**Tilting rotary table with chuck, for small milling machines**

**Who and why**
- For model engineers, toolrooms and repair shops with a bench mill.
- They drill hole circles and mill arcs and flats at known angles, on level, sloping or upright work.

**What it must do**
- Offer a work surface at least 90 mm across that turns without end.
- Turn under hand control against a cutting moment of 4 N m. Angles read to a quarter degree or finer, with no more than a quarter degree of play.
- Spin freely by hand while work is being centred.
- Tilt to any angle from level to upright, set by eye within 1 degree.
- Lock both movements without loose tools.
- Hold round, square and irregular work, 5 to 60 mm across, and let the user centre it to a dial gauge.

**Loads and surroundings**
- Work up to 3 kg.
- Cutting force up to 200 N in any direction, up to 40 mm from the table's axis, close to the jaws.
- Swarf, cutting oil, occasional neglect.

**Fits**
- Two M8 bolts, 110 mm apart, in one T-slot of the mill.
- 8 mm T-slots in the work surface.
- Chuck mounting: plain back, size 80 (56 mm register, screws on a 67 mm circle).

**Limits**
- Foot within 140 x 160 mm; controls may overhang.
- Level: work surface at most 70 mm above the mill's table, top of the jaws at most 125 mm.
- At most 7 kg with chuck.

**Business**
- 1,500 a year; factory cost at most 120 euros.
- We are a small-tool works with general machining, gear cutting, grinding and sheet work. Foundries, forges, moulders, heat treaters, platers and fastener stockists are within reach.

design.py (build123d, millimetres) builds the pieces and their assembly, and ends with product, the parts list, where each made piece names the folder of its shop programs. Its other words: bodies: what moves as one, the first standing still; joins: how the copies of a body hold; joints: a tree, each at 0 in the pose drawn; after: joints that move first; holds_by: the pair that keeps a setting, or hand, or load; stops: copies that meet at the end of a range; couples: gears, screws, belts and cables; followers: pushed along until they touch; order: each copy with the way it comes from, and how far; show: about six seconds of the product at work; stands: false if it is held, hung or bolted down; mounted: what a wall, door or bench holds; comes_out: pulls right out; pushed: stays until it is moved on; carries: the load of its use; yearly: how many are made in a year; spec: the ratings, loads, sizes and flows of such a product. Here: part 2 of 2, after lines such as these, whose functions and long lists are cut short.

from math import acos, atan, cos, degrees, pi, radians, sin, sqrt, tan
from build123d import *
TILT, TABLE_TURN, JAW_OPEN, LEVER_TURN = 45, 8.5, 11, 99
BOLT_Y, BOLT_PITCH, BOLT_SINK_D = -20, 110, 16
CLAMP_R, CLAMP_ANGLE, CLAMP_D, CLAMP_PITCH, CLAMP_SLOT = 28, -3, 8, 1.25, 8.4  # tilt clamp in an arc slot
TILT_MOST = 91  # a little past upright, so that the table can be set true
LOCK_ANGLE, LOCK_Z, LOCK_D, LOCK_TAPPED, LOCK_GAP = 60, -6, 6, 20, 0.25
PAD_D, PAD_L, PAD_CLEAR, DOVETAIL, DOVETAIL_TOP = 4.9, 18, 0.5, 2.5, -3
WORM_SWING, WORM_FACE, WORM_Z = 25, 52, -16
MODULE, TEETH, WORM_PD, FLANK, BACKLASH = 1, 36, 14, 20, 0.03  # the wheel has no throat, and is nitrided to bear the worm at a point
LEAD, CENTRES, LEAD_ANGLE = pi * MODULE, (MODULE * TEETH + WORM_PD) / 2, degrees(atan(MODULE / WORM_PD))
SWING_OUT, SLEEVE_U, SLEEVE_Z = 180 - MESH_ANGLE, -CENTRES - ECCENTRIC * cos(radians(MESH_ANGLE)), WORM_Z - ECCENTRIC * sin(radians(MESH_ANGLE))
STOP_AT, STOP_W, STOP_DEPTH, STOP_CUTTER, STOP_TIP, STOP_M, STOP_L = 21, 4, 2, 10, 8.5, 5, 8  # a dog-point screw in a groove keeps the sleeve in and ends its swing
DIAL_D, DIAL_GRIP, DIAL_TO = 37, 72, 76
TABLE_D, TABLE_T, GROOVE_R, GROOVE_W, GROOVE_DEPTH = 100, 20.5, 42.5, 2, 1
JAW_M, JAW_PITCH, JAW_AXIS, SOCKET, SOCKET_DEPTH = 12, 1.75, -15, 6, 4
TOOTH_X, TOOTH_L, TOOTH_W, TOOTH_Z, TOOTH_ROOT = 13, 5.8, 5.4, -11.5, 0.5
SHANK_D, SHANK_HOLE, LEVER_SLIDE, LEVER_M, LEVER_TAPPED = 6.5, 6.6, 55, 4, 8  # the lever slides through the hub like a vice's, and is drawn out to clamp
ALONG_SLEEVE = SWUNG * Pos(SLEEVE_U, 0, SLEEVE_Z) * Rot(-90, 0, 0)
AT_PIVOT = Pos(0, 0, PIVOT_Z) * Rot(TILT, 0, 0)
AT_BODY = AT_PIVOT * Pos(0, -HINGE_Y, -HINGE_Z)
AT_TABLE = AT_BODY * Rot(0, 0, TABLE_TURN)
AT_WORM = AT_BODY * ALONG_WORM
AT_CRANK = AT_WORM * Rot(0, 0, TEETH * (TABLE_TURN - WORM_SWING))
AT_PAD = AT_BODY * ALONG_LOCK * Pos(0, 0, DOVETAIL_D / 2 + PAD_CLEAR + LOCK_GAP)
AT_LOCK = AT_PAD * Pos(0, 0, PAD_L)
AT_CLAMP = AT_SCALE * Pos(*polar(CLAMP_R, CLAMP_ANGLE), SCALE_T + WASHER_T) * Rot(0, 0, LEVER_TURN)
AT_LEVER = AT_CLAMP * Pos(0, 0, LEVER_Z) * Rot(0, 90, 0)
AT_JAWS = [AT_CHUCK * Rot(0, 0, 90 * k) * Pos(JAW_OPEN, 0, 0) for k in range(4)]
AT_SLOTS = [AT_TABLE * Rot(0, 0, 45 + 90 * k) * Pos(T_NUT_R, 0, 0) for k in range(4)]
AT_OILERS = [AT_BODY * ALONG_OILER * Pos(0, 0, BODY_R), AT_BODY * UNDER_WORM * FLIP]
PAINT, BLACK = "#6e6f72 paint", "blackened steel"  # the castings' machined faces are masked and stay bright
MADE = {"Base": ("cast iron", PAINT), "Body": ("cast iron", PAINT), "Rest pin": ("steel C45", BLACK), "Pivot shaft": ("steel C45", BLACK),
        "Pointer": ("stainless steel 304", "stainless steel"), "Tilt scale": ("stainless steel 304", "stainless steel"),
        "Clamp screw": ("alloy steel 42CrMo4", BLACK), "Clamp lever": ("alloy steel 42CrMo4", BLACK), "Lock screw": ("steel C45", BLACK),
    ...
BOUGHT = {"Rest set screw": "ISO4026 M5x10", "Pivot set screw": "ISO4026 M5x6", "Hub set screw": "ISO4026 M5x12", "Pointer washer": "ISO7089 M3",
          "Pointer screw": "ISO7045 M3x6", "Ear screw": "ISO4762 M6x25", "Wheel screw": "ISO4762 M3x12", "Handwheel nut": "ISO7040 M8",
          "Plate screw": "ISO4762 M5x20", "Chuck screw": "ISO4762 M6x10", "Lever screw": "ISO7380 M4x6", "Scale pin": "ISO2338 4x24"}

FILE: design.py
CATALOGUE = {"Clamp washer": {"bought": "hardened support washer DIN 988 S 8 x 14 x 1.2", "material": "spring steel", "finish": BLACK},
             "Dial spring": {"bought": "wave spring washer 16 x 22 x 0.3, 2.3 high when free, 50 N at 1.6", "material": "spring steel", "finish": BLACK, "flexible": True},
             "Lock bar": {"bought": "centre-grooved pin ISO 8742 5 x 40", "material": "free-cutting steel 11SMnPb30", "finish": "steel"},
             "Oiler": {"bought": "press-in ball oiler 6 x 6, DIN 3410 F", "material": "brass C360", "finish": "brass"},
             "Stop screw": {"bought": "dog-point set screw ISO 4028 M5 x 8, with locking patch", "material": "bolt steel 23MnB4", "finish": BLACK,
                            "threads": [{"male": True, "d": STOP_M, "pitch": 0.8, "from": [0, 0, 0], "to": [0, 0, -5.5]}]}}


def spot(place, z=0):
    return [round(v, 4) for v in (place * Pos(0, 0, z)).position]


def way(place, sign=1):
    return [round(sign * v, 6) for v in Plane(place).z_dir]


def put(names, place, sign, travel, **more):
    return {"put": [names] if isinstance(names, str) else names, "from": way(place, sign), "travel": travel, **more}


def copies(name, count=4):
    return [f"{name}-{k + 1}" for k in range(count)]


X_WAY, Y_WAY, Z_WAY = Rot(0, 90, 0), Rot(-90, 0, 0), Location()
SLACKEN = 20  # degrees of the clamp screw that free the tilt
JAW_IN, JAW_OUT = 1.5 - JAW_OPEN, 24  # travel from where a jaw is set until it is free; for work over 40 it goes back in reversed

product = {
    "name": "Tilting rotary table, 100 mm, with 80 mm four-jaw chuck",
    "yearly": 1500,
    "pieces": {**{name: {"folder": name.lower().replace(" ", "_").replace("-", "_"), "material": material, "finish": finish} for name, (material, finish) in MADE.items()},
               **{name: {"bought": standard} for name, standard in BOUGHT.items()}, **CATALOGUE},
    "bodies": {
        "base": ["Base-1"],
        "cradle": ["Body-1", "Ear screw-1", "Stop screw-1", "Scale pin-1", "Tilt scale-1", "Clamp washer-1", *copies("Oiler", 2)],
        "clamp": ["Clamp screw-1"],
        "lever": ["Clamp lever-1", "Lever screw-1"],
        "lock": ["Lock screw-1", "Lock bar-1"],
        "pad": ["Lock pad-1"],
        "sleeve": ["Eccentric sleeve-1", "Index collar-1"],
        "crank": ["Worm shaft-1", "Thrust ring-1", "Dial spring-1", "Handwheel-1", "Handwheel nut-1", "Hub set screw-1"],
        "dial": ["Dial-1"],
        "table": ["Table-1", "Spindle-1", "Worm wheel-1", "Thrust washer-1", "Back plate-1", "Chuck body-1", "Adjusting nut-1", "Locknut-1",
                  *copies("Wheel screw"), *copies("T-nut"), *copies("Plate screw"), *copies("Chuck screw", 3)],
        **{f"jaw {k}": [f"Jaw-{k}"] for k in range(1, 5)},
        **{f"jaw screw {k}": [f"Jaw screw-{k}"] for k in range(1, 5)}},
    "joins": [["Spindle-1", "Table-1", "press"], ["Index collar-1", "Eccentric sleeve-1", "glue"],  # glue: retaining compound
              ["Thrust ring-1", "Handwheel-1", "press"], ["Lock bar-1", "Lock screw-1", "press"], ["Tilt scale-1", "Scale pin-1", "press"],
              *[[name, "Body-1", "press"] for name in ("Scale pin-1", *copies("Oiler", 2))]],
    "joints": [
        {"name": "clamp", "type": "screw", "on": "cradle", "moves": "clamp", "at": spot(AT_CLAMP), "axis": [1, 0, 0], "pitch": CLAMP_PITCH, "range": [0, 360 * 11], "comes_out": True},
        {"name": "lever", "type": "slide", "on": "clamp", "moves": "lever", "at": spot(AT_LEVER), "axis": way(AT_LEVER), "range": [0, LEVER_SLIDE], "holds_by": "hand"},
        {"name": "tilt", "type": "hinge", "on": "base", "moves": "cradle", "at": spot(AT_PIVOT), "axis": [1, 0, 0], "range": [-TILT, TILT_MOST - TILT],
         "after": {"lever": LEVER_SLIDE, "clamp": SLACKEN}, "holds_by": ["Body-1", "Base-1"]},  # the clamp screw draws the body against the tall lug
        {"name": "mesh", "type": "hinge", "on": "cradle", "moves": "sleeve", "at": spot(AT_BODY * ALONG_SLEEVE, WORM_FACE), "axis": way(AT_WORM, -1), "range": [0, SWING_OUT],
         "holds_by": ["Eccentric sleeve-1", "Body-1"]},  # the ear screw, at 4 N m, closes the slit on the sleeve
        {"name": "crank", "type": "hinge", "on": "sleeve", "moves": "crank", "at": spot(AT_WORM, WORM_FACE), "axis": way(AT_WORM)},
        {"name": "dial", "type": "hinge", "on": "crank", "moves": "dial", "at": spot(AT_WORM, DIAL_GRIP), "axis": way(AT_WORM), "holds_by": ["Dial spring-1", "Dial-1"]},
        {"name": "table", "type": "hinge", "on": "cradle", "moves": "table", "at": spot(AT_BODY), "axis": way(AT_BODY)},
        {"name": "lock", "type": "screw", "on": "cradle", "moves": "lock", "at": spot(AT_LOCK), "axis": way(AT_LOCK), "pitch": 1, "range": [-360 * LOCK_GAP, 360 * 17], "comes_out": True},
        {"name": "pad", "type": "slide", "on": "cradle", "moves": "pad", "at": spot(AT_PAD), "axis": way(AT_PAD), "range": [-LOCK_GAP, 2 * PAD_L], "comes_out": True},
        *[{"name": f"jaw screw {k}", "type": "screw", "on": "table", "moves": f"jaw screw {k}", "at": spot(at * Pos(TOOTH_X, 0, JAW_AXIS)), "axis": way(at * X_WAY),
           "pitch": JAW_PITCH, "range": [360 * JAW_IN / JAW_PITCH, 360 * JAW_OUT / JAW_PITCH], "comes_out": True} for k, at in enumerate(AT_JAWS, 1)],
        *[{"name": f"jaw {k}", "type": "slide", "on": "table", "moves": f"jaw {k}", "at": spot(at), "axis": way(at * X_WAY),
           "range": [JAW_IN, JAW_OUT], "comes_out": True} for k, at in enumerate(AT_JAWS, 1)]],
    "stops": [{"joint": "tilt", "at": -TILT, "between": ["Body-1", "Rest pin-1"]}, {"joint": "tilt", "at": TILT_MOST - TILT, "between": ["Clamp screw-1", "Base-1"]},
              {"joint": "lever", "at": 0, "between": ["Clamp lever-1", "Clamp screw-1"]}, {"joint": "lever", "at": LEVER_SLIDE, "between": ["Lever screw-1", "Clamp screw-1"]},
              {"joint": "mesh", "at": SWING_OUT, "between": ["Eccentric sleeve-1", "Stop screw-1"]}, {"joint": "pad", "at": -LOCK_GAP, "between": ["Lock pad-1", "Table-1"]}],
    "couples": [{"follows": "table", "drive": "crank", "ratio": 1 / TEETH, "between": ["Worm wheel-1", "Worm shaft-1"]}],
    "followers": [{"joint": "pad", "between": ["Lock pad-1", "Lock screw-1"], "pushed": True},
                  *[{"joint": f"jaw {k}", "between": [f"Jaw-{k}", f"Jaw screw-{k}"], "pushed": True} for k in range(1, 5)]],
    "order": [
        {"put": ["Base-1"]}, put("Rest pin-1", Z_WAY, 1, 15), put("Rest set screw-1", X_WAY, -1, 15),
        {"group": "head", "steps": [
            {"put": ["Body-1"]}, *[put(f"Oiler-{k}", at, 1, 10) for k, at in enumerate(AT_OILERS, 1)],
            {"group": "table", "steps": [{"put": ["Table-1"]}, put("Spindle-1", AT_BODY, -1, 25), put("Worm wheel-1", AT_BODY, -1, 30), put(copies("Wheel screw"), AT_BODY, -1, 35)]},
            put("@table", AT_BODY, 1, 40), put("Thrust washer-1", AT_BODY, -1, 15), put("Adjusting nut-1", AT_BODY, -1, 15), put("Locknut-1", AT_BODY, -1, 15),
            put("Worm shaft-1", AT_WORM, 1, 65, lead=LEAD, at=spot(AT_WORM)),
            {"group": "sleeve", "steps": [{"put": ["Eccentric sleeve-1"]}, put("Index collar-1", AT_WORM, 1, 10)]},
            put("@sleeve", AT_WORM, 1, 85), put("Stop screw-1", AT_BODY, -1, 12), put("Ear screw-1", AT_BODY, 1, 35),
            {"group": "handwheel", "steps": [{"put": ["Handwheel-1"]}, *[put(f"{name}-1", AT_WORM, -1, 20) for name in ("Dial spring", "Dial", "Thrust ring")]]},
            put("@handwheel", AT_WORM, 1, 40), put("Handwheel nut-1", AT_WORM, 1, 15),
            put("Hub set screw-1", AT_CRANK * X_WAY, -1, 20),
            *[put(f"T-nut-{k}", at * X_WAY, 1, 35) for k, at in enumerate(AT_SLOTS, 1)],
            {"group": "chuck", "steps": [{"put": ["Chuck body-1"]}, put("Back plate-1", AT_BODY, -1, 15), put(copies("Chuck screw", 3), AT_BODY, -1, 20)]},
            put("@chuck", AT_BODY, 1, 15), put(copies("Plate screw"), AT_BODY, 1, 25), put("Lock pad-1", AT_PAD, 1, 40),
            {"group": "lock", "steps": [{"put": ["Lock screw-1"]}, put("Lock bar-1", AT_LOCK * X_WAY, 1, 30)]}, put("@lock", AT_LOCK, 1, 25)]},
        put("@head", Z_WAY, 1, 70), put("Pivot shaft-1", X_WAY, -1, 135), put("Pivot set screw-1", Y_WAY, -1, 20),
        put("Scale pin-1", X_WAY, 1, 30), put("Tilt scale-1", X_WAY, 1, 10), put("Clamp washer-1", X_WAY, 1, 10),
        {"group": "clamp", "steps": [{"put": ["Clamp screw-1"]}, put("Clamp lever-1", AT_LEVER, 1, 75), put("Lever screw-1", AT_LEVER, -1, 10)]}, put("@clamp", X_WAY, 1, 35),
        *[put(f"{name}-1", Z_WAY, 1, 10) for name in ("Pointer", "Pointer washer", "Pointer screw")],
        *[step for k, at in enumerate(AT_JAWS, 1) for step in (
            {"group": f"jaw {k}", "steps": [{"put": [f"Jaw screw-{k}"]}, put(f"Jaw-{k}", AT_BODY, 1, 10)]}, put(f"@jaw {k}", at * X_WAY, 1, 35))]],
    "show": [{"move": {f"jaw screw {k}": -1080 for k in range(1, 5)}, "seconds": 1}, {"move": {"lever": LEVER_SLIDE}, "seconds": 0.4}, {"move": {"clamp": SLACKEN}, "seconds": 0.3},
             {"move": {"tilt": -TILT}, "seconds": 1}, {"move": {"tilt": 90 - TILT}, "seconds": 1.3}, {"move": {"tilt": 0}, "seconds": 0.8},
             {"move": {"clamp": 0}, "seconds": 0.3}, {"move": {"lever": 0}, "seconds": 0.3}, {"move": {"crank": 2160}, "seconds": 2.5, "steady": True}],
    "stands": False, "mounted": ["Base-1"],
    "carries": [{"on": ["Chuck body-1"], "newtons": 200}],  # work and cutting force
    "spec": {"grams": 6600, "mates": [["Table-1", "T-slot 8", spot(AT_SLOTS[0] * Pos(0, 0, TABLE_T)), way(AT_TABLE)], ["Base-1", f"holes {BOLT_PITCH}"], ["Chuck body-1", "plain chuck 80"]],
             "work": [{"drive": "crank", "by": "hand", "out": "table", "travel": 10, "newtons": 4000}],
             "loads": [{"joint": "table", "newton_metres": 4}, {"on": "Chuck body-1", "newtons": 200, "way": way(AT_BODY, -1)}]},
}
